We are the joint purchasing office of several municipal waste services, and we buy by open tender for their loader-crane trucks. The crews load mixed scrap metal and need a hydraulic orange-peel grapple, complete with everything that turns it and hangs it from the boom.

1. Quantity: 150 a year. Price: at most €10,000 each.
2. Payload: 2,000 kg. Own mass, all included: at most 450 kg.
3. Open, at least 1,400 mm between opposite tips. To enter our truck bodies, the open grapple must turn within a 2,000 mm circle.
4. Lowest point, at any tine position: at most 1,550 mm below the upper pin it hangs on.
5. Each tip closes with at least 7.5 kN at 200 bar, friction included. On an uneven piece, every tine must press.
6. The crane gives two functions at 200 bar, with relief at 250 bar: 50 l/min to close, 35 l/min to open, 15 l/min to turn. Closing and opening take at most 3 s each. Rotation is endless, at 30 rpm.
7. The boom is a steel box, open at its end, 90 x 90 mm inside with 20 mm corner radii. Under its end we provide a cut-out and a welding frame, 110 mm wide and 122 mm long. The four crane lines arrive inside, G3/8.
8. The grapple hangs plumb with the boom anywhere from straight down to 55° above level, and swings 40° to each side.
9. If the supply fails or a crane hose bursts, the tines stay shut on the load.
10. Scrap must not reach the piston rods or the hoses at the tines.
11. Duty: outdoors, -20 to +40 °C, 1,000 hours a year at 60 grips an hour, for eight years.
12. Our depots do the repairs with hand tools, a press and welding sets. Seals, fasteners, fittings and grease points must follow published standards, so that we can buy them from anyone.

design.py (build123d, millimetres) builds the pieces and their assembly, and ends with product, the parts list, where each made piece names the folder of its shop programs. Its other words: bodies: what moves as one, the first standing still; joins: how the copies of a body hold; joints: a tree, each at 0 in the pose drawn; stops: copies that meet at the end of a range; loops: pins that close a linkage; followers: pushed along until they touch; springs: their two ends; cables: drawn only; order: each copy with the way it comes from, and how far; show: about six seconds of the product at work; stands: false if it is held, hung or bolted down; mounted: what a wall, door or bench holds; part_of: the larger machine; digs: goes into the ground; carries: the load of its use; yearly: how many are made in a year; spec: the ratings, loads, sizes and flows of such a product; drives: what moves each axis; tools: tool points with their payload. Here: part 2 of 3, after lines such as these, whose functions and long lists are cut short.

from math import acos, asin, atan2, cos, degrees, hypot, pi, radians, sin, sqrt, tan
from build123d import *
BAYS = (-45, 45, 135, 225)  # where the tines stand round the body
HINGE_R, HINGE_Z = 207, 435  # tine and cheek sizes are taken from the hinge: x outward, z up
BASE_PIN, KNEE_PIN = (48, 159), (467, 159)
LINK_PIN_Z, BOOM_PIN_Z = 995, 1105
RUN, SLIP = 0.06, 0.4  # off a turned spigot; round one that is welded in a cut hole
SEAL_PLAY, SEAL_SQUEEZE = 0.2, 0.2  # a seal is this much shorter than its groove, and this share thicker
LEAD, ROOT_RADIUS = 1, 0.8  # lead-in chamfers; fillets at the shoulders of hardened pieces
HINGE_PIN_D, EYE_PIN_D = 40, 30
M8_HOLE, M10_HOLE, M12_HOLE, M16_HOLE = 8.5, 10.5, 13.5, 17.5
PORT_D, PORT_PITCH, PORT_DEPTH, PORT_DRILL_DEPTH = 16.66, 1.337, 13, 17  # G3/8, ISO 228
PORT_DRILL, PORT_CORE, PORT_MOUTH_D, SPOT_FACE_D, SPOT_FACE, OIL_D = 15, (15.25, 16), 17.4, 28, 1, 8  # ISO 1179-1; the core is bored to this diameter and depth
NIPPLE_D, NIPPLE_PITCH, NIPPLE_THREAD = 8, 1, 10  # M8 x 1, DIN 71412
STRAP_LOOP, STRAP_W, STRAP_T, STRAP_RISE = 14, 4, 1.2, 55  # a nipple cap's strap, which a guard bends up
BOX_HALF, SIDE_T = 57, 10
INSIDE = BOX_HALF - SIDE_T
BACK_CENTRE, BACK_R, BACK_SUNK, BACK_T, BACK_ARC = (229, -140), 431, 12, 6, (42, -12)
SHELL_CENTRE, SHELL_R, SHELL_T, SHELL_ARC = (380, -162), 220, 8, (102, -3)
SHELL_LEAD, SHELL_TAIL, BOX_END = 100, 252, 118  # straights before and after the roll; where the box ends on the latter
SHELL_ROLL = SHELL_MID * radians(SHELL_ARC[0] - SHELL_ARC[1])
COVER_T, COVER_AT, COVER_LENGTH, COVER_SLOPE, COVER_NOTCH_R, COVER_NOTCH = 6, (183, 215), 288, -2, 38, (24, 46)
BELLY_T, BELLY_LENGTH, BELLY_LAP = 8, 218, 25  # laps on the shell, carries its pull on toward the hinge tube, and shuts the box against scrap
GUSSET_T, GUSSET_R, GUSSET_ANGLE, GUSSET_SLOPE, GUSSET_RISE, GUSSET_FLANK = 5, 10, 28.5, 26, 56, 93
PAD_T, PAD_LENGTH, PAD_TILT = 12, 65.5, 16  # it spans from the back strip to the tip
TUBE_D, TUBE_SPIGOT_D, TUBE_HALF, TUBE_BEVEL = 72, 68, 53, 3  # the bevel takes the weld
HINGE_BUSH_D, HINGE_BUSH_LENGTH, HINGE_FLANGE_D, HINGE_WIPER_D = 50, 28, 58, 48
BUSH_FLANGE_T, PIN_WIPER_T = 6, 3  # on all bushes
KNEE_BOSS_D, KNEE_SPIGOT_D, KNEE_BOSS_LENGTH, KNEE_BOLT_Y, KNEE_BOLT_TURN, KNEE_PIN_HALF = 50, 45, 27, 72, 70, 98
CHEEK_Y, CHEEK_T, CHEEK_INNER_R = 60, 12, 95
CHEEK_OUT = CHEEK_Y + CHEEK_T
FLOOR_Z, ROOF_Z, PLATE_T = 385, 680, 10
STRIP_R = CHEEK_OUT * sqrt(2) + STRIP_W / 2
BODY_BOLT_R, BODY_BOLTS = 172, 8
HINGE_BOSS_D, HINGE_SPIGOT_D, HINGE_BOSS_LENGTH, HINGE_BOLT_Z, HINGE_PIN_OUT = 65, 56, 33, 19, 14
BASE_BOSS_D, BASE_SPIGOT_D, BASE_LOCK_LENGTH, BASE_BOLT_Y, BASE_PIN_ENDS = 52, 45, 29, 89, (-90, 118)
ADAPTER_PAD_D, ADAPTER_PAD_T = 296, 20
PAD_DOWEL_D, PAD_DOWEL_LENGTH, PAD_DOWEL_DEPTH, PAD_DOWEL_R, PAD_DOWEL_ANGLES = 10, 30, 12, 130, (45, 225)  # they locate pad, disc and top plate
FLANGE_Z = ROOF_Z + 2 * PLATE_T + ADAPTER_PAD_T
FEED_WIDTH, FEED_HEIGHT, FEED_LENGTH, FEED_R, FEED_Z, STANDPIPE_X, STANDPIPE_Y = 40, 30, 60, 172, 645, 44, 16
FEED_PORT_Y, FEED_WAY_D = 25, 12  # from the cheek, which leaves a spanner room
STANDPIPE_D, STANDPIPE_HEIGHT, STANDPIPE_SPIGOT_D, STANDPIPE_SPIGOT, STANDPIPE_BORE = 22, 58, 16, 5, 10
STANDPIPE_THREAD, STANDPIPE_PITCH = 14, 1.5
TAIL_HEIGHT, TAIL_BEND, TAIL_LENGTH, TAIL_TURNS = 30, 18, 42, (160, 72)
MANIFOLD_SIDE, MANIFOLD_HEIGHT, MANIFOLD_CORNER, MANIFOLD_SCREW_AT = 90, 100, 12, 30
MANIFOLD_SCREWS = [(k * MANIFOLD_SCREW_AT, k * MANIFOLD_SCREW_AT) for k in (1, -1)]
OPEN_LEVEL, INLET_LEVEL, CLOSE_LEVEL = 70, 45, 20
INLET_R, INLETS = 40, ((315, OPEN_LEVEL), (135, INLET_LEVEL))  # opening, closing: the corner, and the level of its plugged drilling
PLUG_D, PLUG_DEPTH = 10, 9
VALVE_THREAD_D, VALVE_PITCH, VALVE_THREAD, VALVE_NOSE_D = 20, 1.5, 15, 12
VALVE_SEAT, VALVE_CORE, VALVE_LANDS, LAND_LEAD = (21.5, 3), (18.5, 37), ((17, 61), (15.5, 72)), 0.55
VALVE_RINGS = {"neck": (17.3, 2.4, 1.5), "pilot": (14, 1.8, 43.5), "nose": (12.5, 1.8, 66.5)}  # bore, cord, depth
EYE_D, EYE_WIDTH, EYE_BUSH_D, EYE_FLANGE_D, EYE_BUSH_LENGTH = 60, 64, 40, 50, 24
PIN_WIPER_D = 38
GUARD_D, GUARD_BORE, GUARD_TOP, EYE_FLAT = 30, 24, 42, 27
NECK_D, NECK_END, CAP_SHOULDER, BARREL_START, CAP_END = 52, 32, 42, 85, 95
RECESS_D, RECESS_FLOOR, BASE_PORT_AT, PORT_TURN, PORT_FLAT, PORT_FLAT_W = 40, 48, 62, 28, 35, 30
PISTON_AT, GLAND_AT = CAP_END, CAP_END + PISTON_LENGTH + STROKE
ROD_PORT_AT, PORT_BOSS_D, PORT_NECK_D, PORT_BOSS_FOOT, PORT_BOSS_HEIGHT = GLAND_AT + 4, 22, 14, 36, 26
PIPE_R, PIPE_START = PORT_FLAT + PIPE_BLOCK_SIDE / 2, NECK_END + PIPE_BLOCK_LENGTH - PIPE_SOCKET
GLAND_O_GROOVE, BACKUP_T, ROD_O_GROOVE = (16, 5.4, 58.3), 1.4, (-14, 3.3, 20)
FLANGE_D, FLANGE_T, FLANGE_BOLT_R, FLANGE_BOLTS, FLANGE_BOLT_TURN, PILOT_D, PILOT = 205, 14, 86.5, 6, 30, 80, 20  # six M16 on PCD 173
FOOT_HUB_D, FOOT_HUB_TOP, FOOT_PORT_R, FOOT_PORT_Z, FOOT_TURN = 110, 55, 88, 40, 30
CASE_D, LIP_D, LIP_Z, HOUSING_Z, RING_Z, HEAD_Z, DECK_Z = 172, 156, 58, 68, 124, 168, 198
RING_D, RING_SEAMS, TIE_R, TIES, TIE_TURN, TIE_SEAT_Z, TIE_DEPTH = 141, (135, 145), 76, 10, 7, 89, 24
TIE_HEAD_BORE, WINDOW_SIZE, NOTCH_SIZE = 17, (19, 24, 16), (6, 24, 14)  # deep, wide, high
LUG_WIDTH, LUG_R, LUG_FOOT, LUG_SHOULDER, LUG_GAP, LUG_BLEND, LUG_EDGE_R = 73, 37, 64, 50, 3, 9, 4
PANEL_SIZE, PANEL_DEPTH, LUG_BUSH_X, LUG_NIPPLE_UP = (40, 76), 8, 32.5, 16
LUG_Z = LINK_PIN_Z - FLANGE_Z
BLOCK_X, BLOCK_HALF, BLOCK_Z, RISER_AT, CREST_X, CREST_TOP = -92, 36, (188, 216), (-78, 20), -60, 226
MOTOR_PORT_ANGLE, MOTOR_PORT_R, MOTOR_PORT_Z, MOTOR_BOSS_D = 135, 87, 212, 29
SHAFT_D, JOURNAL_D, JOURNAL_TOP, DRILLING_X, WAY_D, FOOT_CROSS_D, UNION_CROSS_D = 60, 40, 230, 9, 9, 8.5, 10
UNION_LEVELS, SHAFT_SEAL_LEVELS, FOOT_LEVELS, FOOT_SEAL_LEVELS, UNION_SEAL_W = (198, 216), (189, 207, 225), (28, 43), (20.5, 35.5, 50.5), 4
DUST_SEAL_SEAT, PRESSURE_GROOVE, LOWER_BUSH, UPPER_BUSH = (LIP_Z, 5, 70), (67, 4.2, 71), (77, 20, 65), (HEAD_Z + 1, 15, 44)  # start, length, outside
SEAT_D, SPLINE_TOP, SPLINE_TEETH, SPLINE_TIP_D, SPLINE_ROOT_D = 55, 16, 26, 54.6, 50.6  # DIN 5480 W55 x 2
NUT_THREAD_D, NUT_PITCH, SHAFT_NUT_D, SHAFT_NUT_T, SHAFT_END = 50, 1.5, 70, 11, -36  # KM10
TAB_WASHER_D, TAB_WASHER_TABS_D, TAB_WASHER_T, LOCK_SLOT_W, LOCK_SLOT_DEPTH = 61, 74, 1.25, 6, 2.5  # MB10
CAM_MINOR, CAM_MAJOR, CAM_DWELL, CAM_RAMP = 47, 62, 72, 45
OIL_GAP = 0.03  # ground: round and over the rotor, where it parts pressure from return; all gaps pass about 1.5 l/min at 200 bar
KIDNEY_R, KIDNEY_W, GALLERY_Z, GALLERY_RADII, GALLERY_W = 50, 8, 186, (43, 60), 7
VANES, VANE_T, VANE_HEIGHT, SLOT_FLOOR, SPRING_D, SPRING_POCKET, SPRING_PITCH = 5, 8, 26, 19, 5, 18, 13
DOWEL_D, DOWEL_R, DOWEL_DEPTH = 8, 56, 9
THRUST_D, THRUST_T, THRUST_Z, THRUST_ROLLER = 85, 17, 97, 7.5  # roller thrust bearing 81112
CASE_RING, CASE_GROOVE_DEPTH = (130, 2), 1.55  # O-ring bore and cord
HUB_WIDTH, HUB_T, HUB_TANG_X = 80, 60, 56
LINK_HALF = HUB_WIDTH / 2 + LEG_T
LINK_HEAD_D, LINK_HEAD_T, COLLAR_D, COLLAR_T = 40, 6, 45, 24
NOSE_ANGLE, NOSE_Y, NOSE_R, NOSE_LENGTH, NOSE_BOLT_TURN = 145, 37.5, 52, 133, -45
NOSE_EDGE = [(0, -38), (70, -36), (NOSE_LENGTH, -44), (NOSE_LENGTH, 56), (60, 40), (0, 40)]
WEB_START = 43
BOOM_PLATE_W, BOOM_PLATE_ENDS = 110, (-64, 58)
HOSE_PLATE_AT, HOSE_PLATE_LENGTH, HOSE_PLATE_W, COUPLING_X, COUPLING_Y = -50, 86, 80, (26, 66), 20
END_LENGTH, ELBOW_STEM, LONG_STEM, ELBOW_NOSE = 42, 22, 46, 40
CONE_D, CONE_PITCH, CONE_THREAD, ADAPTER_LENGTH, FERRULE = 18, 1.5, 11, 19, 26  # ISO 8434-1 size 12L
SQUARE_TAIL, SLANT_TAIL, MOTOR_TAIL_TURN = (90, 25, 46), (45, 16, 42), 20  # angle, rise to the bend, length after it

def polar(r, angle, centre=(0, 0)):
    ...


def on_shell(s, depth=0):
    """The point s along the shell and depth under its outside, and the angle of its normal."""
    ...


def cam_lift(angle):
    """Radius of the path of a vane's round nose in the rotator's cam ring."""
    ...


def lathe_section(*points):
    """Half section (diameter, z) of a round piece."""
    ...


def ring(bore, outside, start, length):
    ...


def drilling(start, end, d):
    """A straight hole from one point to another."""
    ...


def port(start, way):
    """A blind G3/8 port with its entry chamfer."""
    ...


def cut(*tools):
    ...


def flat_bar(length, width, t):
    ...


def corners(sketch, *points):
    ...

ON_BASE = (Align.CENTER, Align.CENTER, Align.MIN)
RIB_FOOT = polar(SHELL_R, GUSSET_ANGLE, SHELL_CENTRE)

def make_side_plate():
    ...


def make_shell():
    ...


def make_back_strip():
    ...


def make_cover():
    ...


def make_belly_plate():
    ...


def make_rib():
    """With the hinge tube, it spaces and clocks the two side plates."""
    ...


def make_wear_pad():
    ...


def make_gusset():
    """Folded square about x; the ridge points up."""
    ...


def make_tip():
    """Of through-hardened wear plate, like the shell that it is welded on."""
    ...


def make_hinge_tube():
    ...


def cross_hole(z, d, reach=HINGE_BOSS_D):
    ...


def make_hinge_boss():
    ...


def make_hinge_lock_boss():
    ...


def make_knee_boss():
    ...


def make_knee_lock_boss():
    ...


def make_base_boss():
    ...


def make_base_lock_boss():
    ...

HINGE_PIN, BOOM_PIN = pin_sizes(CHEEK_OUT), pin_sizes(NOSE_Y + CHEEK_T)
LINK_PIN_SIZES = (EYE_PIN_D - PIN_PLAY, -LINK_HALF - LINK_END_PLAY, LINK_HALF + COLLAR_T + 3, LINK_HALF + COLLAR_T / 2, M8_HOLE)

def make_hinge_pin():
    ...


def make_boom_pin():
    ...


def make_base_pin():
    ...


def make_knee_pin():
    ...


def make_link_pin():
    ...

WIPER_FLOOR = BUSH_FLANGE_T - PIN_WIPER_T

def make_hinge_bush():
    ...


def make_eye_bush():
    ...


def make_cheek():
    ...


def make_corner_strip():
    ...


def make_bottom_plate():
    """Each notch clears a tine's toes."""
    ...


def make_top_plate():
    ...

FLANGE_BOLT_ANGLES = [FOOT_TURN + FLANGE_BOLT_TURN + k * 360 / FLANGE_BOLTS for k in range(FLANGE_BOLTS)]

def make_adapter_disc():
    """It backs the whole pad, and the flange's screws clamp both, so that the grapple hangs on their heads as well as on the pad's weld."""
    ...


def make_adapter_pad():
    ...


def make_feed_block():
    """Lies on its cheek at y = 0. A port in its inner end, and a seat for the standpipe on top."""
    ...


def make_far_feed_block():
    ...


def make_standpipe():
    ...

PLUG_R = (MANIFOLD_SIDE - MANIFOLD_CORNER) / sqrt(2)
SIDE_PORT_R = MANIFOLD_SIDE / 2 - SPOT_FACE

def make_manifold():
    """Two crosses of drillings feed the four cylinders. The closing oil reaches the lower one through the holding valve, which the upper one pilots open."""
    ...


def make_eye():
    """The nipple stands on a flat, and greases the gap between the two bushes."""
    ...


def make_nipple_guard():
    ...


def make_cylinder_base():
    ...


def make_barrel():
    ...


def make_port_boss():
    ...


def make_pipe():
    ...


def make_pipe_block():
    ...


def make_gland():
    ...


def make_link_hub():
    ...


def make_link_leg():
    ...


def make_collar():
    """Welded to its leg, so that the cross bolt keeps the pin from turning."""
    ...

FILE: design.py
def make_nose_plate():
    with BuildPart() as plate:
        with BuildSketch() as outline:
            Polygon(*NOSE_EDGE, align=None)
            Circle(NOSE_R)
            fillet(outline.vertices().filter_by_position(Axis.X, NOSE_R / 2, NOSE_R - 1), 30)
            Circle((HINGE_SPIGOT_D + SLIP) / 2, mode=Mode.SUBTRACT)
        extrude(amount=CHEEK_T)
    return plate.part


def make_nose_web():
    return flat_bar(NOSE_LENGTH - WEB_START, 2 * NOSE_Y, CHEEK_T)


def make_boom_plate():
    """Welded under the end of the crane's boom."""
    return flat_bar(BOOM_PLATE_ENDS[1] - BOOM_PLATE_ENDS[0], BOOM_PLATE_W, CHEEK_T)


COUPLINGS = [(x, side * COUPLING_Y) for x in COUPLING_X for side in (-1, 1)]


def make_hose_plate():
    with BuildPart() as plate:
        with BuildSketch() as outline:
            Rectangle(HOSE_PLATE_LENGTH, HOSE_PLATE_W, align=(Align.MIN, Align.CENTER))
            fillet(outline.vertices().group_by(Axis.X)[-1], 15)
            with Locations(*COUPLINGS):
                Circle(PORT_D / 2, mode=Mode.SUBTRACT)
        extrude(amount=PLATE_T)
    return plate.part


# ================================================================ the bought rotator, part by part
TIE_ANGLES = [TIE_TURN + k * 360 / TIES for k in range(TIES)]
VANE_ANGLES = [k * 360 / VANES for k in range(VANES)]
VANE_Z = (RING_Z + HEAD_Z) / 2
LUG_APEX = (0, LUG_Z + (LUG_R + LUG_GAP) * sqrt(2))
LUG_SHOULDER_Z = LUG_APEX[1] - LUG_SHOULDER
RISER_MOUTHS = [(RISER_AT[0], side * RISER_AT[1], BLOCK_Z[1]) for side in (-1, 1)]
MOTOR_MOUTHS = [(*polar(MOTOR_PORT_R, side * MOTOR_PORT_ANGLE), MOTOR_PORT_Z) for side in (-1, 1)]


def lug_flank(side):
    """The middle of the panel in one of the lug's flanks."""
    return Plane((0, side * (LUG_FOOT + LUG_SHOULDER) / 2, (DECK_Z + LUG_SHOULDER_Z) / 2 + 8), x_dir=(-side, 0, 0), z_dir=(0, side * (LUG_SHOULDER_Z - DECK_Z), LUG_FOOT - LUG_SHOULDER))


LUG_NIPPLE = Location(lug_flank(1)) * Pos(0, LUG_NIPPLE_UP, -PANEL_DEPTH)


def dowel_holes():
    return [drilling((0, y, RING_Z - DOWEL_DEPTH), (0, y, HEAD_Z + DOWEL_DEPTH), DOWEL_D) for y in (-DOWEL_R, DOWEL_R)]


def seat_ring(bore, seat):
    start, length, outside = seat
    return ring(bore, outside, start, length)


def kidney(middle):
    """A port as long as a ramp of the cam, so that no oil is trapped between two vanes."""
    half = CAM_RAMP / 2 - degrees(KIDNEY_W / 2 / KIDNEY_R)
    with BuildSketch(Plane.XY.offset(HEAD_Z)) as outline:
        SlotArc(Edge.make_three_point_arc(*(polar(KIDNEY_R, middle + a) for a in (-half, 0, half))), KIDNEY_W)
    return outline.sketch


def make_rotator_head():
    ramp = (CAM_DWELL + CAM_RAMP) / 2
    with BuildPart() as head:
        with BuildSketch(Plane.YZ) as lug:  # its shoulders meet the link's hub at the end of the swing
            Polygon((-LUG_FOOT, DECK_Z), (LUG_FOOT, DECK_Z), (LUG_SHOULDER, LUG_SHOULDER_Z), LUG_APEX, (-LUG_SHOULDER, LUG_SHOULDER_Z), align=None)
            fillet(corners(lug, LUG_APEX), (LUG_APEX[1] - LUG_Z - LUG_R) / (sqrt(2) - 1))
            fillet(corners(lug, (LUG_SHOULDER, LUG_SHOULDER_Z), (-LUG_SHOULDER, LUG_SHOULDER_Z)), 2 * LUG_BLEND)
        extrude(amount=LUG_WIDTH / 2, both=True)
        fillet(head.edges().filter_by(lambda edge: edge.bounding_box().size.X < 1 and edge.center().Z > DECK_Z + 1), LUG_EDGE_R)
        revolve(lathe_section((0, HEAD_Z), (CASE_D, HEAD_Z), (CASE_D, DECK_Z - 3), (CASE_D - 6, DECK_Z), (0, DECK_Z)), Axis.Z)
        fillet(head.faces().filter_by(Plane.XY).sort_by(Axis.Z)[-1].inner_wires()[0].edges(), LUG_BLEND)
        for side in (-1, 1):  # the sunk panels in the lug's flanks
            with BuildSketch(lug_flank(side)):
                RectangleRounded(*PANEL_SIZE, 8)
            extrude(amount=-PANEL_DEPTH, taper=25, mode=Mode.SUBTRACT)
        for x, half, top in ((BLOCK_X, BLOCK_HALF, BLOCK_Z[1]), (CREST_X, RISER_AT[1], CREST_TOP)):
            with BuildSketch(Plane.XY.offset(BLOCK_Z[0])):
                with Locations((x, 0)):
                    RectangleRounded(-x - JOURNAL_D / 2, 2 * half, 6, align=(Align.MIN, Align.CENTER))
            extrude(amount=top - BLOCK_Z[0])
        for mouth in MOTOR_MOUTHS:  # their faces stand over the rim, clear for a spanner
            add(drilling((0, 0, MOTOR_PORT_Z), mouth, MOTOR_BOSS_D))
        for side in (-1, 1):  # seats for the two bushes on the link's pin
            face = Vector(side * LUG_BUSH_X, 0, LUG_Z)
            cut(drilling((0, 0, LUG_Z), face, EYE_BUSH_D), drilling(face, face + (side * BUSH_FLANGE_T, 0, 0), EYE_FLANGE_D + 2))
            cut(Solid.make_cone(EYE_BUSH_D / 2 + LEAD, EYE_BUSH_D / 2, LEAD, Plane(face, z_dir=(-side, 0, 0))))
        grease = (LUG_NIPPLE * Pos(0, 0, -NIPPLE_D)).position
        cut(drilling(LUG_NIPPLE.position, grease, NIPPLE_D), drilling((LUG_NIPPLE * Pos(0, 0, -NIPPLE_D + 1)).position, (0, 0, LUG_Z), 4))
        cut(drilling((0, 0, HEAD_Z), (0, 0, JOURNAL_TOP + 4), JOURNAL_D + 0.2), drilling((0, 0, JOURNAL_TOP + 2), (LUG_WIDTH, 0, JOURNAL_TOP + 2), 3))  # the top seal weeps out here
        cut(drilling((0, 0, HEAD_Z), (0, 0, sum(UPPER_BUSH[:2])), UPPER_BUSH[2]))
        cut(*[drilling((*polar(TIE_R, a), HEAD_Z), (*polar(TIE_R, a), HEAD_Z + TIE_DEPTH), 10) for a in TIE_ANGLES])
        for z in SHAFT_SEAL_LEVELS:
            revolve(ring(JOURNAL_D, JOURNAL_D + 8, z - UNION_SEAL_W / 2, UNION_SEAL_W), Axis.Z, mode=Mode.SUBTRACT)
        for side, level, gallery_r, riser, mouth in zip((-1, 1), UNION_LEVELS, GALLERY_RADII, RISER_MOUTHS, MOTOR_MOUTHS):  # the ways are cored
            revolve(ring(JOURNAL_D, JOURNAL_D + 2 * WAY_D, level - WAY_D / 2 - 0.5, WAY_D + 1), Axis.Z, mode=Mode.SUBTRACT)
            cut(*port(riser, (0, 0, -1)), drilling(Vector(riser) - (0, 0, PORT_CORE[1]), (*polar(JOURNAL_D / 2 + 2, 180 - side * 5), level), WAY_D))
            # Each motor port feeds a ring, and that feeds two opposite ramps of the cam.
            revolve(ring(2 * gallery_r - GALLERY_W, 2 * gallery_r + GALLERY_W, GALLERY_Z - GALLERY_W / 2, GALLERY_W), Axis.Z, mode=Mode.SUBTRACT)
            inward = Vector(*polar(-1, side * MOTOR_PORT_ANGLE), 0)
            cut(*port(mouth, inward), drilling(Vector(mouth) + inward * PORT_DRILL_DEPTH, (*polar(gallery_r, side * MOTOR_PORT_ANGLE), GALLERY_Z), 6))
            for angle in (side * ramp, side * ramp + 180):
                extrude(kidney(angle), amount=KIDNEY_W / 2, mode=Mode.SUBTRACT)
                cut(drilling((*polar(KIDNEY_R, angle), HEAD_Z + 2), (*polar(gallery_r, angle), GALLERY_Z), 6))
        cut(*dowel_holes())
    return head.part


def make_cam_ring():
    def wall(angle):
        centre, ahead, behind = (Vector(polar(cam_lift(a), a)) for a in (angle, angle + 0.1, angle - 0.1))
        return centre + (ahead - behind).normalized().cross(Vector(0, 0, 1)) * (VANE_T / 2 + OIL_GAP)

    with BuildPart() as cam:
        with BuildSketch(Plane.XY.offset(RING_Z)):
            Circle(RING_D / 2)
            with BuildLine():
                Spline(*[wall(a) for a in range(0, 360, 3)], periodic=True)
            make_face(mode=Mode.SUBTRACT)
        extrude(amount=HEAD_Z - RING_Z)
        for z in (RING_Z, HEAD_Z - CASE_GROOVE_DEPTH):
            revolve(ring(sum(CASE_RING) - 3, sum(CASE_RING) + 3, z, CASE_GROOVE_DEPTH), Axis.Z, mode=Mode.SUBTRACT)
        for z in RING_SEAMS:
            revolve(ring(RING_D - 0.8, CASE_D, z, 0.6), Axis.Z, mode=Mode.SUBTRACT)
        cut(*dowel_holes())
    return cam.part


def make_rotator_housing():
    """From below: dust seal, pressure seal, guide bush, thrust bearing. The tie screws go in through its underside."""
    nose, collar, bore = FOOT_HUB_D - 2, THRUST_Z + THRUST_T - 1, SHAFT_D + 0.2
    outside = [(nose, LIP_Z), (nose, HOUSING_Z), (CASE_D - 1, HOUSING_Z), (CASE_D, HOUSING_Z + 0.5), (CASE_D, RING_Z - 1), (CASE_D - 2, RING_Z)]
    seat = [(2 * (CAM_MINOR + OIL_GAP), RING_Z), (2 * (CAM_MINOR + OIL_GAP), collar), (THRUST_D + 2, collar), (THRUST_D + 2, THRUST_Z + 4), (THRUST_D, THRUST_Z + 4), (THRUST_D, THRUST_Z)]
    with BuildPart() as housing:
        revolve(lathe_section(*outside, *seat, (bore, THRUST_Z), (bore, LIP_Z)), Axis.Z)
        for room in (DUST_SEAL_SEAT, PRESSURE_GROOVE, LOWER_BUSH):
            revolve(seat_ring(SHAFT_D, room), Axis.Z, mode=Mode.SUBTRACT)
        with Locations((0, 0, TIE_SEAT_Z)), PolarLocations(TIE_R, TIES, TIE_TURN):
            Cylinder(M10_HOLE / 2, RING_Z, mode=Mode.SUBTRACT)
            Cylinder(TIE_HEAD_BORE / 2, TIE_SEAT_Z, align=(Align.CENTER, Align.CENTER, Align.MAX), mode=Mode.SUBTRACT)
        for z, turn, size in ((TIE_SEAT_Z, TIE_TURN, WINDOW_SIZE), (RING_Z, TIE_TURN + 180 / TIES, NOTCH_SIZE)):  # a window at each screw's head, and a notch between each two screws
            with Locations((0, 0, z)), PolarLocations(CASE_D / 2, TIES, turn):
                Box(*size, align=(Align.MAX, Align.CENTER, Align.MAX), mode=Mode.SUBTRACT)
        cut(*dowel_holes())
    return housing.part


def spline_section(z):
    """Its involute flanks are drawn straight"""
    tooth = ((SPLINE_ROOT_D, -0.34), (SPLINE_TIP_D, -0.16), (SPLINE_TIP_D, 0.16), (SPLINE_ROOT_D, 0.34))
    with BuildSketch(Plane.XY.offset(z)) as section:
        Polygon(*[polar(d / 2, (k + share) * 360 / SPLINE_TEETH) for k in range(SPLINE_TEETH) for d, share in tooth], align=None)
    return section.sketch


def make_rotator_shaft():
    """All below the rotor passes through the housing. Its two oil ways are drilled from the lower end, and plugged."""
    collar, top, journal, shaft_d = THRUST_Z + THRUST_T, HEAD_Z - OIL_GAP, JOURNAL_D - OIL_GAP, SHAFT_D - OIL_GAP
    foot = [(0, SHAFT_END), (NUT_THREAD_D - 2 * LEAD, SHAFT_END), (NUT_THREAD_D, SHAFT_END + LEAD), (NUT_THREAD_D, SPLINE_TOP), (SEAT_D, SPLINE_TOP + LEAD), (SEAT_D, FOOT_HUB_TOP), (shaft_d, FOOT_HUB_TOP)]
    with BuildPart() as shaft:
        revolve(lathe_section(*foot, (shaft_d, collar), (2 * CAM_MINOR, collar), (2 * CAM_MINOR, top), (journal, top), (journal, JOURNAL_TOP - LEAD), (journal - 2 * LEAD, JOURNAL_TOP), (0, JOURNAL_TOP)), Axis.Z)
        extrude(spline_section(LEAD - PILOT), amount=PILOT + SPLINE_TOP - 2 * LEAD)
        with Locations((0, 0, RING_Z)), PolarLocations(SLOT_FLOOR, VANES, -FOOT_TURN):
            Box(CAM_MINOR, VANE_T + OIL_GAP, HEAD_Z - RING_Z, align=(Align.MIN, Align.CENTER, Align.MIN), mode=Mode.SUBTRACT)
        with Locations((NUT_THREAD_D / 2, 0, SHAFT_END)):  # for the lock washer's inner tab
            Box(2 * LOCK_SLOT_DEPTH, LOCK_SLOT_W, -SHAFT_END - PILOT + LEAD / 2, align=ON_BASE, mode=Mode.SUBTRACT)
        for side, foot_level, level in zip((-1, 1), FOOT_LEVELS, UNION_LEVELS):
            x = side * DRILLING_X
            cut(drilling((x, 0, SHAFT_END), (x, 0, level + UNION_CROSS_D / 2 + LEAD), WAY_D), drilling((x, 0, SHAFT_END), (x, 0, SHAFT_END + PLUG_DEPTH), PLUG_D))
            cut(*[drilling((x, 0, z), (side * SHAFT_D, 0, z), d) for z, d in ((foot_level, FOOT_CROSS_D), (level, UNION_CROSS_D))])
    return shaft.part


def make_rotator_flange():
    """Driven by the spline. Above that the two oil ways cross from the shaft between three seals, and a cup keeps dirt from the thrust pad."""
    pilot = [(SPLINE_ROOT_D - 1, -PILOT), (PILOT_D - 2 * LEAD, -PILOT), (PILOT_D - RUN, LEAD - PILOT), (PILOT_D - RUN, 0)]
    plate = [(FLANGE_D, 0), (FLANGE_D, FLANGE_T - 2), (FLANGE_D - 4, FLANGE_T), (FOOT_HUB_D, FLANGE_T), (FOOT_HUB_D, FOOT_HUB_TOP - 8)]
    cup = [(LIP_D, LIP_Z - 1), (LIP_D, HOUSING_Z - 1), (FOOT_HUB_D, HOUSING_Z - 1), (FOOT_HUB_D, FOOT_HUB_TOP)]
    with BuildPart() as flange:
        revolve(lathe_section(*pilot, *plate, *cup, (SEAT_D + LEAD, FOOT_HUB_TOP), (SEAT_D, FOOT_HUB_TOP - LEAD / 2), (SEAT_D, SPLINE_TOP - 2), (SPLINE_ROOT_D - 1, SPLINE_TOP - 2)), Axis.Z)
        extrude(spline_section(-PILOT), amount=PILOT + SPLINE_TOP, mode=Mode.SUBTRACT)
        for z in FOOT_SEAL_LEVELS:
            revolve(ring(SEAT_D - 1, SEAT_D + 6, z - UNION_SEAL_W / 2, UNION_SEAL_W), Axis.Z, mode=Mode.SUBTRACT)
        for side, level in zip((-1, 1), FOOT_LEVELS):
            with Locations((side * (FOOT_PORT_R + SHAFT_D / 2 + 10) / 2, 0, FLANGE_T)):
                Box(FOOT_PORT_R - SHAFT_D / 2 - 10, 30, FOOT_HUB_TOP - FLANGE_T - 1, align=ON_BASE)
            mouth = (side * FOOT_PORT_R, 0, FOOT_PORT_Z)
            revolve(ring(SEAT_D - 1, SEAT_D + WAY_D, level - OIL_D / 2, OIL_D), Axis.Z, mode=Mode.SUBTRACT)
            cut(*port(mouth, (-side, 0, 0)), drilling((side * (FOOT_PORT_R - PORT_DEPTH), 0, FOOT_PORT_Z), (side * (SEAT_D / 2 + 3), 0, level), WAY_D))
        with Locations((0, 0, FLANGE_T)), PolarLocations(FLANGE_BOLT_R, FLANGE_BOLTS, FLANGE_BOLT_TURN):
            Hole(M16_HOLE / 2, FLANGE_T)
    return flange.part


def make_shaft_nut():
    with BuildPart() as nut:
        revolve(ring(NUT_THREAD_D, SHAFT_NUT_D, 0, SHAFT_NUT_T), Axis.Z)
        with PolarLocations(SHAFT_NUT_D / 2, 4):
            Box(2 * LOCK_SLOT_DEPTH, LOCK_SLOT_W, SHAFT_NUT_T, align=ON_BASE, mode=Mode.SUBTRACT)
    return nut.part


def make_tab_washer():
    """The inner tab lies in the shaft's slot, and one outer tab is bent down into a slot of the nut."""
    width, bent = LOCK_SLOT_W - 0.2, SHAFT_NUT_D / 2 - LOCK_SLOT_DEPTH
    with BuildPart() as washer:
        with BuildSketch():
            Circle(TAB_WASHER_D / 2)
            for k in range(13):
                Rectangle(TAB_WASHER_TABS_D / 2 if k else bent + TAB_WASHER_T, width, rotation=k * 360 / 13, align=(Align.MIN, Align.CENTER))
            Circle(NUT_THREAD_D / 2 + 0.1, mode=Mode.SUBTRACT)
            with Locations((NUT_THREAD_D / 2, 0)):
                Rectangle(2 * LOCK_SLOT_DEPTH - 0.2, width)
        extrude(amount=TAB_WASHER_T)
        with Locations((bent, 0, 0)):
            Box(TAB_WASHER_T, width, SHAFT_NUT_T / 2, align=(Align.MIN, Align.CENTER, Align.MAX))
    return washer.part


SPRING_LEVELS = (-SPRING_PITCH, 0, SPRING_PITCH)
VANE_POCKET_FLOOR = VANE_T / 2 - VANE_HEIGHT + SPRING_POCKET


def make_vane():
    """The centre of its round nose is the origin."""
    with BuildPart() as vane:
        with BuildSketch():
            Circle(VANE_T / 2)
            Rectangle(VANE_HEIGHT - VANE_T / 2, VANE_T, align=(Align.MAX, Align.CENTER))
        extrude(amount=(HEAD_Z - RING_Z - OIL_GAP) / 2, both=True)
        cut(*[drilling((-VANE_HEIGHT, 0, z), (VANE_POCKET_FLOOR, 0, z), SPRING_D + 0.5) for z in SPRING_LEVELS])
    return vane.part


def plain_ring(bore, outside, length):
    with BuildPart() as piece:
        revolve(ring(bore, outside, 0, length), Axis.Z)
    return piece.part


def make_vane_spring(angle):
    return plain_ring(SPRING_D - 1.2, SPRING_D, cam_lift(angle) + VANE_POCKET_FLOOR - SLOT_FLOOR)


RACE_T = (THRUST_T - THRUST_ROLLER) / 2


def make_thrust_race():
    """The housing washer with its rollers and cage, drawn as one"""
    with BuildPart() as race:
        revolve(ring(SHAFT_D + 2, THRUST_D, 0, RACE_T + 0.2), Axis.Z)
        with Locations((0, 0, THRUST_T / 2)), PolarLocations((SHAFT_D + THRUST_D) / 4, 18):
            Cylinder(THRUST_ROLLER / 2, THRUST_ROLLER, rotation=(0, 90, 0))
        revolve(ring(SHAFT_D + 1, THRUST_D - 1, THRUST_T / 2 - 1, 2), Axis.Z)
    return race.part


def make_thrust_washer():
    return plain_ring(SHAFT_D - OIL_GAP, THRUST_D, RACE_T)


def make_thrust_pad():
    """Takes the crane's push when the grapple is set down, before the rotor's top can touch, and keeps the dust seal in."""
    return plain_ring(SHAFT_D + 0.4, FOOT_HUB_D - 4, LIP_Z - FOOT_HUB_TOP - OIL_GAP / 2)


# ================================================================ other bought parts
def hexagon(flats, start, height):
    with BuildSketch(Plane.XY.offset(start)) as section:
        RegularPolygon(flats / 2, 6, major_radius=False)
    extrude(section.sketch, amount=height)


def screw(d, length, head_d, head, socket=None):
    """A socket cap screw, or a hexagon bolt of head_d across its flats."""
    with BuildPart() as piece:
        revolve(lathe_section((0, -length), (d - 1.2, -length), (d, 0.6 - length), (d, 0), (0, 0)), Axis.Z)
        if socket:
            revolve(lathe_section((0, 0), (head_d, 0), (head_d, 0.9 * head), (head_d - 0.2 * head, head), (0, head)), Axis.Z)
            with BuildSketch(Plane.XY.offset(head)):
                RegularPolygon(socket / 2, 6, major_radius=False)
            extrude(amount=-0.55 * head, mode=Mode.SUBTRACT)
        else:
            hexagon(head_d, 0, head)
    return piece.part


def lock_nut(d, flats, body, height):
    with BuildPart() as nut:
        hexagon(flats, 0, body)
        revolve(lathe_section((0, body), (0.94 * flats, body), (0.8 * flats, height), (0, height)), Axis.Z)
        cut(drilling((0, 0, 0), (0, 0, height), d))
    return nut.part


def dowel_pin(d, length):
    with BuildPart() as piece:
        Cylinder(d / 2, length, align=ON_BASE)
        chamfer(piece.edges().filter_by(GeomType.CIRCLE), d / 10)
    return piece.part


def o_ring(bore, cord):
    with BuildPart() as piece:
        Torus((bore + cord) / 2, cord / 2)
    return piece.part


def squeezed_ring(bore, outside, length):
    """A seal at its free size, for the gap between bore and outside."""
    over = (outside - bore) * SEAL_SQUEEZE / 2
    return plain_ring(bore - over, outside + over, length)


def lip_seal(bore, outside, length):
    """A U-cup with its lips spread, open toward z = 0."""
    mid, over = (bore + outside) / 2, (outside - bore) * SEAL_SQUEEZE / 2
    lips = [(bore - over, length / 3), (bore - over, 0), (mid - 2, 0), (mid, length / 2), (mid + 2, 0), (outside + over, 0), (outside + over, length / 3)]
    with BuildPart() as seal:
        revolve(lathe_section(*lips, (outside, length), (bore, length)), Axis.Z)
    return seal.part


def wiper(bore, outside, length):
    """Its lip, at its free size, points away from z = 0."""
    lip = bore - (outside - bore) * SEAL_SQUEEZE
    with BuildPart() as seal:
        revolve(lathe_section((bore + 1, 0), (outside, 0), (outside, length), (lip, length), (lip, 0.7 * length)), Axis.Z)
    return seal.part


def make_nipple():
    with BuildPart() as nipple:
        revolve(lathe_section((0, -5.5), (NIPPLE_D, -5.5), (NIPPLE_D, 0), (5, 0), (5, 7), (6.5, 8), (6.5, 9.5), (4, 11), (0, 11)), Axis.Z)
        hexagon(9, 0, 4)
    return nipple.part


def make_nipple_cap(rise=0):
    """Its strap makes a loop, by which it is pulled off."""
    with BuildPart() as cap:
        with BuildSketch(Plane.YZ):
            with Locations(Location((3, 9.2), rise)), Locations((STRAP_LOOP / 2, 0)):
                SlotCenterToCenter(STRAP_LOOP, 7)
                SlotCenterToCenter(STRAP_LOOP, 7 - 2 * STRAP_T, mode=Mode.SUBTRACT)
        extrude(amount=STRAP_W / 2, both=True)
        revolve(lathe_section((0, 5), (11, 5), (11, 12), (9, 13), (0, 13)), Axis.Z)
        revolve(lathe_section((0, 5), (5, 5), (5, 7), (6.5, 8), (6.5, 9.5), (4, 11), (0, 11)), Axis.Z, mode=Mode.SUBTRACT)
    return cap.part


PORT_STUD = PORT_DEPTH - 2


def hose_end(stud):
    """A male stud, its hexagon and the crimped ferrule."""
    with BuildPart() as end:
        revolve(lathe_section((0, -stud), (PORT_D - 2, -stud), (PORT_D, 1 - stud), (PORT_D, 0), (15, 0), (15, 14), (21, 14), (21, END_LENGTH), (0, END_LENGTH)), Axis.Z)
        hexagon(22, 0, 10)
        cut(drilling((0, 0, -stud), (0, 0, END_LENGTH), OIL_D))
    return end.part


def elbow(stem):
    """A positionable elbow with the hose's ferrule along x."""
    with BuildPart() as fitting:
        revolve(lathe_section((0, -PORT_STUD), (PORT_D - 2, -PORT_STUD), (PORT_D, 1 - PORT_STUD), (PORT_D, 0), (17, 0), (17, stem + 7), (13, stem + 9), (0, stem + 9)), Axis.Z)
        hexagon(22, 0, 7)
        add(drilling((0, 0, stem), (ELBOW_NOSE, 0, stem), 14))
        add(drilling((14, 0, stem), (ELBOW_NOSE, 0, stem), 21))
        cut(drilling((0, 0, -PORT_STUD), (0, 0, stem + OIL_D / 2), OIL_D), drilling((0, 0, stem), (ELBOW_NOSE, 0, stem), OIL_D - 1))
    return fitting.part


def make_hose_tail():
    """A swivel nut and a bent tail; z = 0 is the standpipe's end."""
    with BuildPart() as tail:
        with BuildLine(Plane.XZ) as centre_line:
            FilletPolyline((0, 4), (0, TAIL_HEIGHT), (TAIL_LENGTH, TAIL_HEIGHT), radius=TAIL_BEND)
        with BuildSketch(Plane.XY.offset(4)):
            Circle(7)
            Circle(OIL_D / 2, mode=Mode.SUBTRACT)
        sweep(path=centre_line.line)
        hexagon(27, 2 - STANDPIPE_THREAD, STANDPIPE_THREAD + 5)
        cut(drilling((0, 0, -STANDPIPE_THREAD), (0, 0, 0), STANDPIPE_D), drilling((0, 0, 0), (0, 0, 8), OIL_D))
    return tail.part

def make_port_adapter():
    """A stud with a captive seal, and a 24 degree cone for a swivel nut; a socket screws it in."""
    top = ADAPTER_LENGTH
    with BuildPart() as adapter:
        revolve(lathe_section((0, -PORT_STUD), (PORT_D - 2, -PORT_STUD), (PORT_D, 1 - PORT_STUD), (PORT_D, 0), (CONE_D, 0), (CONE_D, top - 1), (CONE_D - 2, top), (0, top)), Axis.Z)
        hexagon(22, 0, top - CONE_THREAD)
        cut(drilling((0, 0, -PORT_STUD), (0, 0, top), OIL_D))
    return adapter.part


def tail_end(angle, rise, length):
    """The end of a bent tail's ferrule, with z along the hose."""
    return Pos(0, 0, rise) * Rot(0, angle, 0) * Pos(0, 0, length)


def swivel_elbow(angle, rise, length):
    """A swivel nut, a bent tail and the hose's ferrule: only the nut turns. z = 0 is the adapter's end."""
    with BuildPart() as fitting:
        with BuildLine() as centre_line:
            FilletPolyline((0, 0, 4), (0, 0, rise), tail_end(angle, rise, length).position, radius=15)
        with BuildSketch(Plane.XY.offset(4)):
            Circle(6)
            Circle(OIL_D / 2, mode=Mode.SUBTRACT)
        sweep(path=centre_line.line)
        with Locations(tail_end(angle, rise, length - FERRULE)):
            add(plain_ring(OIL_D + 2, 21, FERRULE))
        hexagon(22, 2 - CONE_THREAD, CONE_THREAD + 5)
        cut(drilling((0, 0, -CONE_THREAD), (0, 0, 0), CONE_D), drilling((0, 0, 0), (0, 0, 8), OIL_D))
    return fitting.part


def make_check_valve():
    """A counterbalance cartridge: load at the nose, inlet at the lower waist, pilot at the upper, and the relief's spring and adjuster on top.
    Its poppets are left out, and its way is drawn open"""
    (land, _), (nose, end) = VALVE_LANDS
    inlet, pilot, neck = INLET_LEVEL - MANIFOLD_HEIGHT, OPEN_LEVEL - MANIFOLD_HEIGHT, VALVE_SEAT[1]
    lands = [(0, 1 - end), (nose - 1, 1 - end), (nose - RUN, 1.5 - end), (nose - RUN, inlet - 6), (12, inlet - 6), (12, inlet + 6), (land - RUN, inlet + 6), (land - RUN, pilot - 6), (12, pilot - 6), (12, pilot + 6), (land - RUN, pilot + 6)]
    with BuildPart() as valve:
        revolve(lathe_section(*lands, (land - RUN, 2 - VALVE_THREAD), (VALVE_THREAD_D, 2 - VALVE_THREAD), (VALVE_THREAD_D, 40), (12, 42), (12, 54), (0, 54)), Axis.Z)
        hexagon(24, 0, 14)
        for bore, cord, depth in VALVE_RINGS.values():
            revolve(ring(bore + 0.2, VALVE_THREAD_D + 1, -depth - neck / 2, neck), Axis.Z, mode=Mode.SUBTRACT)
        cut(drilling((0, 0, -end), (0, 0, inlet + 4), OIL_D), cross_hole(inlet, 7))
    return valve.part


def make_plug():
    with BuildPart() as plug:
        revolve(lathe_section((0, 2 - PLUG_DEPTH), (PLUG_D, 2 - PLUG_DEPTH), (PLUG_D, 0), (14, 0), (14, 3), (0, 3)), Axis.Z)
        with BuildSketch(Plane.XY.offset(3)):
            RegularPolygon(2.5, 6, major_radius=False)
        extrude(amount=-5, mode=Mode.SUBTRACT)
    return plug.part


# ================================================================ places
SIDES = (-1, 1)  # the cross bolts are all on side -1, except the link pin's
HINGES = [Rot(0, 0, a) * Pos(HINGE_R, 0, HINGE_Z) for a in BAYS]
BODY = Rot(0, 0, BAYS[0])
ROTATOR = Pos(0, 0, FLANGE_Z)
OUTPUT = ROTATOR * Rot(0, 0, FOOT_TURN)
LINK = Pos(0, 0, BOOM_PIN_Z)
NOSE = LINK * Rot(0, -NOSE_ANGLE, 0)
LINK_PIN = Pos(0, 0, LINK_PIN_Z) * Rot(0, 90, 0) * Rot(0, 0, 90)
MANIFOLD = BODY * Pos(0, 0, FLOOR_Z)
HOSE_PLATE = NOSE * Pos(NOSE_LENGTH + CHEEK_T, 0, HOSE_PLATE_AT)
FLIP = Rot(180, 0, 0)


def at(point):
    return Pos(point[0], 0, point[1])


def across(y, side):
    """At y to that side, with z pointing out to that side."""
    return Pos(0, side * y, 0) * Rot(-90 * side, 0, 0)


def upright(y, t, side):
    """An upright plate of thickness t whose inner face lies y to that side."""
    return Pos(0, side * (y + t / 2) + t / 2, 0) * Rot(90, 0, 0)


def sloped(point, angle):
    """At that point, with x rising at that angle."""
    return at(point) * Rot(0, -angle, 0)


def along(station):
    return at(BASE_PIN) * Pos(station, 0, 0) * Rot(0, 90, 0)


def radial(turn, r):
    """On a port of the cylinder: z points out of it, x back toward the base pin."""
    return Rot(0, 0, turn) * Pos(r, 0, 0) * Rot(0, 90, 0)


def bolt_seat(lock, z, r):
    """Where a cross bolt's head (r > 0) or its nut (r < 0) bears."""
    return lock * Pos(0, r, z) * Rot(-90 if r > 0 else 90, 0, 0)


EYES = [at(BASE_PIN), at(KNEE_PIN)]
HINGE_LOCK, BASE_LOCK, KNEE_LOCK = across(0, -1), at(BASE_PIN) * across(0, -1), at(KNEE_PIN) * across(0, -1) * Rot(0, 0, KNEE_BOLT_TURN)
BOOM_LOCK = LINK * across(0, -1) * Rot(0, 0, NOSE_BOLT_TURN)
GUSSETS = [sloped(SHELL_CENTRE, GUSSET_ANGLE) * Rot(90 - 90 * side, 0, 0) * Pos(SHELL_R + GUSSET_RISE, BOX_HALF, 0) * Rot(0, 0, 90 + GUSSET_SLOPE) * Rot(90, 0, 0) for side in SIDES]
TIP = sloped(on_shell(SHELL_ROLL + BOX_END)[0], SHELL_ARC[1] - 90)
WEAR_PAD = sloped(polar(BACK_R - PAD_T - 1, BACK_ARC[1], BACK_CENTRE), -90 - PAD_TILT)
BELLY = sloped(on_shell(BELLY_LAP - SHELL_LEAD - BELLY_LENGTH)[0], SHELL_ARC[0] - 90)
HINGE_NIPPLE = Rot(0, 60, 0)
BASE_ELBOW = along(BASE_PORT_AT) * radial(-PORT_TURN, PORT_FLAT)
ROD_PORT = along(ROD_PORT_AT) * radial(PORT_TURN, PORT_BOSS_FOOT)
PIPE_BLOCK = along(NECK_END) * Rot(0, 0, PORT_TURN) * Pos(PIPE_R, 0, 0)
ROD_HOSE_END = PIPE_BLOCK * FLIP
FEEDS = [BODY * Pos(FEED_R, side * CHEEK_Y, FEED_Z) for side in SIDES]
STANDPIPES = [feed * Pos(STANDPIPE_X, -side * STANDPIPE_Y, FEED_HEIGHT / 2) for feed, side in zip(FEEDS, SIDES)]
TAILS = [pipe * Pos(0, 0, STANDPIPE_HEIGHT) * Rot(0, 0, turn - BAYS[0]) for pipe, turn in zip(STANDPIPES, TAIL_TURNS)]
FEED_ENDS = [feed * Pos(0, -side * FEED_PORT_Y, 0) * Rot(0, -90, 0) for feed, side in zip(FEEDS, SIDES)]
CLOSE_BRANCHES, OPEN_BRANCHES = ([Rot(0, 0, a) * Pos(SIDE_PORT_R, 0, FLOOR_Z + z) * Rot(0, 90, 0) * Rot(0, 0, 180) for a in BAYS] for z in (CLOSE_LEVEL, OPEN_LEVEL))
INLET_ENDS = [MANIFOLD * Pos(*polar(INLET_R, angle), MANIFOLD_HEIGHT) for angle, _ in INLETS]
PLUGS = [MANIFOLD * Rot(0, 0, angle) * Pos(PLUG_R, 0, level) * Rot(0, 90, 0) for angle, level in INLETS]
VALVE = MANIFOLD * Pos(0, 0, MANIFOLD_HEIGHT)
FOOT_PORT = OUTPUT * Location(Plane((-FOOT_PORT_R, 0, FOOT_PORT_Z), x_dir=(0, -1, 0), z_dir=(-1, 0, 0)))
FOOT_END = OUTPUT * Pos(FOOT_PORT_R, 0, FOOT_PORT_Z) * Rot(0, 90, 0)
MOTOR_PORTS = [ROTATOR * Rot(0, 0, side * MOTOR_PORT_ANGLE) * Location(Plane((MOTOR_PORT_R, 0, MOTOR_PORT_Z), x_dir=(0, side, 0), z_dir=(1, 0, 0))) for side in SIDES]
RISER_PORTS = [ROTATOR * Pos(mouth) * Rot(0, 0, 180) for mouth in RISER_MOUTHS]
ADAPTERS = [*MOTOR_PORTS, *RISER_PORTS, FOOT_PORT]
ON_CONE = Pos(0, 0, ADAPTER_LENGTH)
MOTOR_ELBOWS = [place * ON_CONE * Rot(0, 0, side * MOTOR_TAIL_TURN) for place, side in zip(MOTOR_PORTS, SIDES)]
RISERS, FOOT_ELBOW = [place * ON_CONE for place in RISER_PORTS], FOOT_PORT * ON_CONE
CRANE_ENDS = [HOSE_PLATE * Pos(*place, PLATE_T) for place in COUPLINGS]
BODY_BOLT_ANGLES = [k * 360 / BODY_BOLTS for k in range(BODY_BOLTS)]
BODY_BOLT_PLACES = [Pos(*polar(BODY_BOLT_R, a), 0) for a in BODY_BOLT_ANGLES]
FLANGE_BOLT_PLACES = [ROTATOR * Pos(*polar(FLANGE_BOLT_R, a), 0) for a in FLANGE_BOLT_ANGLES]
VANE_PLACES = [ROTATOR * Rot(0, 0, a) * Pos(0, 0, VANE_Z) for a in VANE_ANGLES]
LINK_BUSHES = [LINK * across(HUB_T / 2, side) for side in SIDES]
LUG_BUSHES = [Pos(side * LUG_BUSH_X, 0, LINK_PIN_Z) * Rot(0, 90 * side, 0) for side in SIDES]
ON_FLOOR = Pos(0, 0, WIPER_FLOOR)
BASE_NIPPLES, KNEE_NIPPLES = ([hinge * eye * Pos(0, 0, EYE_FLAT) for hinge in HINGES] for eye in EYES)
OPEN_NIPPLES = BASE_NIPPLES + [hinge * HINGE_NIPPLE * Pos(TUBE_D / 2, 0, 0) * Rot(0, 90, 0) for hinge in HINGES]
OPEN_NIPPLES += [LINK * Pos(HUB_TANG_X, 0, 0) * Rot(0, 90, 0), ROTATOR * LUG_NIPPLE * Rot(0, 0, 180)]


def each(piece, *places):
    """Copies at these places on every tine."""
    return [hinge * place * piece for hinge in HINGES for place in places]


def in_groove(station, groove):
    return along(station + groove[0] + SEAL_PLAY / 2)


def groove_ring(groove, other_d, shape=plain_ring):
    return shape(*sorted((groove[2], other_d)), groove[1] - SEAL_PLAY)


if __name__ == "__main__":
    hinge_boss, hinge_lock_boss, hinge_bush, eye_bush = make_hinge_boss(), make_hinge_lock_boss(), make_hinge_bush(), make_eye_bush()
    cross_screw, cross_nut, lock_screw, pin_nut = screw(8, 60, 13, 8, 6), lock_nut(8, 13, 6.8, 9.2), screw(10, 80, 16, 10, 8), lock_nut(10, 16, 8.4, 11.4)
    port_elbow, straight_end, nipple, nipple_cap, vane = elbow(ELBOW_STEM), hose_end(PORT_STUD), make_nipple(), make_nipple_cap(), make_vane()
    nose_plate, link_leg, standpipe, hose_tail, plug = make_nose_plate(), make_link_leg(), make_standpipe(), make_hose_tail(), make_plug()
    coupling, tie_screw, corner_strip, bent_cap = hose_end(PLATE_T + 14), screw(10, 100, 16, 10, 8), make_corner_strip(), make_nipple_cap(STRAP_RISE)
    adapter, square_elbow, slant_elbow, pad_dowel = make_port_adapter(), swivel_elbow(*SQUARE_TAIL), swivel_elbow(*SLANT_TAIL), dowel_pin(PAD_DOWEL_D, PAD_DOWEL_LENGTH)
    body_bolt, body_nut, flange_screw, flange_nut = screw(12, 40, 18, 7.5), lock_nut(12, 18, 10.8, 14.4), screw(16, 70, 24, 16, 14), lock_nut(16, 24, 14.8, 19.6)
    manifold_screw, case_o_ring = screw(8, 110, 13, 8, 6), o_ring(*CASE_RING)
    shaft_seal, foot_seal = squeezed_ring(JOURNAL_D, JOURNAL_D + 8, UNION_SEAL_W), squeezed_ring(SEAT_D, SEAT_D + 6, UNION_SEAL_W)
    pin_wiper, hinge_wiper = wiper(EYE_PIN_D, PIN_WIPER_D, PIN_WIPER_T), wiper(HINGE_PIN_D, HINGE_WIPER_D, PIN_WIPER_T)
    valve_rings = {name: VALVE * Pos(0, 0, -depth) * o_ring(bore, cord) for name, (bore, cord, depth) in VALVE_RINGS.items()}
    long_elbow, dowel = elbow(LONG_STEM), plain_ring(DOWEL_D - 3, DOWEL_D, HEAD_Z - RING_Z + 2 * DOWEL_DEPTH - 2)
    springs = [[place * Pos(SLOT_FLOOR, 0, z) * Rot(0, 90, 0) * make_vane_spring(a) for z in SPRING_LEVELS] for place, a in zip(VANE_PLACES, VANE_ANGLES)]
    assembly = Compound(children=[
        NOSE * Pos(NOSE_LENGTH, 0, BOOM_PLATE_ENDS[1]) * Rot(0, 90, 0) * make_boom_plate(),  # Boom plate-1
        *[NOSE * upright(NOSE_Y, CHEEK_T, side) * nose_plate for side in SIDES],  # Nose plate
        NOSE * Pos(WEB_START, 0, -CHEEK_T / 2) * make_nose_web(),  # Nose web-1
        HOSE_PLATE * make_hose_plate(),  # Hose plate-1
        LINK * across(NOSE_Y + CHEEK_T, 1) * hinge_boss,  # Nose boss-1
        BOOM_LOCK * Pos(0, 0, NOSE_Y + CHEEK_T) * hinge_lock_boss,  # Nose lock boss-1
        BOOM_LOCK * make_boom_pin(),  # Boom pin-1
        bolt_seat(BOOM_LOCK, BOOM_PIN[3], HINGE_BOSS_D / 2) * lock_screw,  # Boom pin screw-1
        bolt_seat(BOOM_LOCK, BOOM_PIN[3], -HINGE_BOSS_D / 2) * pin_nut,  # Boom pin nut-1
        *[place * coupling for place in CRANE_ENDS],  # Bulkhead coupling
        LINK * Rot(90, 0, 0) * make_link_hub(),  # Link hub-1
        *[LINK_PIN * Pos(0, 0, side * HUB_WIDTH / 2) * Rot(0, 90 - 90 * side, 0) * link_leg for side in SIDES],  # Link leg
        LINK_PIN * make_link_pin(),  # Link pin-1
        LINK_PIN * Pos(0, 0, LINK_HALF) * make_collar(),  # Collar-1
        bolt_seat(LINK_PIN, LINK_PIN_SIZES[3], COLLAR_D / 2) * cross_screw,  # Collar screw-1
        bolt_seat(LINK_PIN, LINK_PIN_SIZES[3], -COLLAR_D / 2) * cross_nut,  # Collar nut-1
        ROTATOR * make_rotator_head(),  # Rotator head-1
        ROTATOR * make_cam_ring(),  # Rotator cam ring-1
        ROTATOR * make_rotator_housing(),  # Rotator housing-1
        *[ROTATOR * Pos(*polar(TIE_R, a), TIE_SEAT_Z) * FLIP * tie_screw for a in TIE_ANGLES],  # Rotator tie screw
        *[ROTATOR * Pos(0, y, RING_Z - DOWEL_DEPTH + 1) * dowel for y in (-DOWEL_R, DOWEL_R)],  # Rotator dowel
        *[ROTATOR * Pos(0, 0, z) * case_o_ring for z in (RING_Z + CASE_GROOVE_DEPTH / 2, HEAD_Z - CASE_GROOVE_DEPTH / 2)],  # Rotator O-ring
        *[ROTATOR * Pos(0, 0, z - UNION_SEAL_W / 2) * shaft_seal for z in SHAFT_SEAL_LEVELS],  # Rotator shaft seal
        ROTATOR * Pos(0, 0, PRESSURE_GROOVE[0]) * squeezed_ring(SHAFT_D, PRESSURE_GROOVE[2], PRESSURE_GROOVE[1]),  # Rotator pressure seal-1
        ROTATOR * Pos(0, 0, sum(DUST_SEAL_SEAT[:2])) * FLIP * wiper(SHAFT_D, DUST_SEAL_SEAT[2], DUST_SEAL_SEAT[1]),  # Rotator dust seal-1
        ROTATOR * Pos(0, 0, LOWER_BUSH[0]) * plain_ring(SHAFT_D, LOWER_BUSH[2], LOWER_BUSH[1]),  # Rotator lower bush-1
        ROTATOR * Pos(0, 0, UPPER_BUSH[0]) * plain_ring(JOURNAL_D, UPPER_BUSH[2], UPPER_BUSH[1]),  # Rotator upper bush-1
        ROTATOR * Pos(0, 0, THRUST_Z) * make_thrust_race(),  # Rotator thrust bearing-1
        ROTATOR * Pos(0, 0, THRUST_Z + THRUST_T - RACE_T) * make_thrust_washer(),  # Rotator thrust washer-1
        ROTATOR * Pos(0, 0, FOOT_HUB_TOP) * make_thrust_pad(),  # Rotator thrust pad-1
        OUTPUT * make_rotator_shaft(),  # Rotator shaft-1
        *[OUTPUT * Pos(side * DRILLING_X, 0, SHAFT_END) * FLIP * plug for side in SIDES],  # Rotator plug
        OUTPUT * make_rotator_flange(),  # Rotator flange-1
        *[OUTPUT * Pos(0, 0, z - UNION_SEAL_W / 2) * foot_seal for z in FOOT_SEAL_LEVELS],  # Rotator foot seal
        OUTPUT * Pos(0, 0, -PILOT - TAB_WASHER_T) * make_tab_washer(),  # Rotator tab washer-1
        OUTPUT * Pos(0, 0, -PILOT - TAB_WASHER_T - SHAFT_NUT_T) * make_shaft_nut(),  # Rotator shaft nut-1
        *[place * Pos(cam_lift(a), 0, 0) * vane for place, a in zip(VANE_PLACES, VANE_ANGLES)],  # Rotator vane
        *[spring for k in (0, 2, 3) for spring in springs[k]],  # Rotator vane spring
        *[spring for k in (1, 4) for spring in springs[k]],  # Rotator pressed vane spring
        *[place * eye_bush for place in LUG_BUSHES],  # Lug bush
        *[place * ON_FLOOR * pin_wiper for place in LUG_BUSHES],  # Lug wiper
        *[place * adapter for place in ADAPTERS],  # Port adapter
        *[place * slant_elbow for place in MOTOR_ELBOWS],  # Motor elbow
        *[place * square_elbow for place in RISERS],  # Riser elbow
        FOOT_ELBOW * square_elbow,  # Foot elbow-1
        FOOT_END * straight_end,  # Foot hose end-1
        Pos(0, 0, FLANGE_Z - ADAPTER_PAD_T) * make_adapter_pad(),  # Adapter pad-1
        *[Pos(*polar(PAD_DOWEL_R, a), FLANGE_Z - ADAPTER_PAD_T + PAD_DOWEL_DEPTH - PAD_DOWEL_LENGTH) * pad_dowel for a in PAD_DOWEL_ANGLES],  # Pad dowel
        Pos(0, 0, ROOF_Z + PLATE_T) * make_adapter_disc(),  # Adapter disc-1
        *[place * Pos(0, 0, -ADAPTER_PAD_T - PLATE_T) * FLIP * flange_screw for place in FLANGE_BOLT_PLACES],  # Flange screw
        *[place * Pos(0, 0, FLANGE_T) * flange_nut for place in FLANGE_BOLT_PLACES],  # Flange nut
        *[place * Pos(0, 0, ROOF_Z + 2 * PLATE_T) * body_bolt for place in BODY_BOLT_PLACES],  # Body bolt
        *[place * Pos(0, 0, ROOF_Z) * FLIP * body_nut for place in BODY_BOLT_PLACES],  # Body nut
        Pos(0, 0, ROOF_Z) * make_top_plate(),  # Top plate-1
        BODY * Pos(0, 0, FLOOR_Z - PLATE_T) * make_bottom_plate(),  # Bottom plate-1
        *each(make_cheek(), *[upright(CHEEK_Y, CHEEK_T, side) for side in SIDES]),  # Cheek
        *[Rot(0, 0, a + 45) * Pos(STRIP_R, 0, ROOF_Z) * Rot(0, 90, 0) * corner_strip for a in BAYS],  # Corner strip
        *each(hinge_boss, across(CHEEK_OUT, 1)),  # Hinge boss
        *each(hinge_lock_boss, across(CHEEK_OUT, -1)),  # Hinge lock boss
        *each(make_base_boss(), at(BASE_PIN) * across(CHEEK_Y, 1) * FLIP),  # Base boss
        *each(make_base_lock_boss(), at(BASE_PIN) * across(CHEEK_Y, -1) * FLIP),  # Base lock boss
        FEEDS[0] * make_feed_block(),  # Feed block-1
        FEEDS[1] * make_far_feed_block(),  # Far feed block-1
        *[place * standpipe for place in STANDPIPES],  # Standpipe
        *[place * hose_tail for place in TAILS],  # Hose tail
        MANIFOLD * make_manifold(),  # Manifold-1
        VALVE * make_check_valve(),  # Check valve-1
        valve_rings["neck"],  # Valve neck ring-1
        valve_rings["pilot"],  # Valve pilot ring-1
        valve_rings["nose"],  # Valve nose ring-1
        *[place * plug for place in PLUGS],  # Plug
        *[MANIFOLD * Pos(*place, MANIFOLD_HEIGHT) * manifold_screw for place in MANIFOLD_SCREWS],  # Manifold screw
        *[place * straight_end for place in INLET_ENDS + FEED_ENDS],  # Hose end
        *[place * port_elbow for place in OPEN_BRANCHES],  # Branch elbow
        *[place * long_elbow for place in CLOSE_BRANCHES],  # Long branch elbow
        *each(make_hinge_pin(), HINGE_LOCK),  # Hinge pin
        *each(lock_screw, bolt_seat(HINGE_LOCK, HINGE_PIN[3], HINGE_BOSS_D / 2)),  # Hinge pin screw
        *each(pin_nut, bolt_seat(HINGE_LOCK, HINGE_PIN[3], -HINGE_BOSS_D / 2)),  # Hinge pin nut
        *each(make_base_pin(), BASE_LOCK),  # Base pin
        *each(make_knee_pin(), KNEE_LOCK),  # Knee pin
        *each(cross_screw, bolt_seat(BASE_LOCK, BASE_BOLT_Y, BASE_SPIGOT_D / 2)),  # Base pin screw
        *each(screw(8, 65, 13, 8, 6), bolt_seat(KNEE_LOCK, KNEE_BOLT_Y, KNEE_BOSS_D / 2)),  # Knee pin screw
        *each(cross_nut, bolt_seat(BASE_LOCK, BASE_BOLT_Y, -BASE_SPIGOT_D / 2), bolt_seat(KNEE_LOCK, KNEE_BOLT_Y, -KNEE_BOSS_D / 2)),  # Cross nut
        *each(make_side_plate(), *[upright(INSIDE, SIDE_T, side) for side in SIDES]),  # Side plate
        *each(make_shell(), Pos()),  # Shell
        *each(make_back_strip(), at(BACK_CENTRE)),  # Back strip
        *each(make_cover(), sloped(COVER_AT, COVER_SLOPE)),  # Cover
        *each(make_belly_plate(), BELLY),  # Belly plate
        *each(make_rib(), sloped(RIB_FOOT, GUSSET_ANGLE) * Pos(0, 0, -BELLY_T / 2)),  # Rib
        *each(make_wear_pad(), WEAR_PAD),  # Wear pad
        *each(make_gusset(), *GUSSETS),  # Gusset
        *each(make_tip(), TIP),  # Tip
        *each(make_hinge_tube(), HINGE_NIPPLE * across(0, -1)),  # Hinge tube
        *each(hinge_bush, *[across(TUBE_HALF, side) for side in SIDES]),  # Hinge bush
        *each(hinge_wiper, *[across(TUBE_HALF, side) * ON_FLOOR for side in SIDES]),  # Hinge wiper
        *[place * hinge_bush for place in LINK_BUSHES],  # Link bush
        *[place * ON_FLOOR * hinge_wiper for place in LINK_BUSHES],  # Link wiper
        *each(make_knee_boss(), at(KNEE_PIN) * across(BOX_HALF, 1)),  # Knee boss
        *each(make_knee_lock_boss(), KNEE_LOCK * Pos(0, 0, BOX_HALF)),  # Knee lock boss
        *each(make_eye(), *[eye * across(0, -1) for eye in EYES]),  # Eye
        *each(eye_bush, *[eye * across(EYE_WIDTH / 2, side) for eye in EYES for side in SIDES]),  # Eye bush
        *each(pin_wiper, *[eye * across(EYE_WIDTH / 2, side) * ON_FLOOR for eye in EYES for side in SIDES]),  # Pin wiper
        *each(make_nipple_guard(), at(KNEE_PIN) * Pos(0, 0, EYE_FLAT)),  # Nipple guard
        *[place * nipple for place in OPEN_NIPPLES + KNEE_NIPPLES],  # Grease nipple
        *[place * nipple_cap for place in OPEN_NIPPLES],  # Nipple cap
        *[place * bent_cap for place in KNEE_NIPPLES],  # Knee nipple cap
        *each(make_cylinder_base(), along(0) * Rot(0, 0, -PORT_TURN)),  # Cylinder base
        *each(make_barrel(), along(BARREL_START) * Rot(0, 0, PORT_TURN)),  # Barrel
        *each(make_port_boss(), ROD_PORT),  # Port boss
        *each(make_pipe(), PIPE_BLOCK * Pos(0, 0, PIPE_START - NECK_END)),  # Pipe
        *each(make_pipe_block(), PIPE_BLOCK),  # Pipe block
        *each(straight_end, ROD_HOSE_END),  # Rod hose end
        *each(port_elbow, BASE_ELBOW),  # Cylinder elbow
        *each(make_gland(), along(GLAND_AT)),  # Gland
        *each(o_ring(58, 3), along(GLAND_AT + GLAND_O_GROOVE[0] + (GLAND_O_GROOVE[1] - BACKUP_T) / 2)),  # Gland O-ring
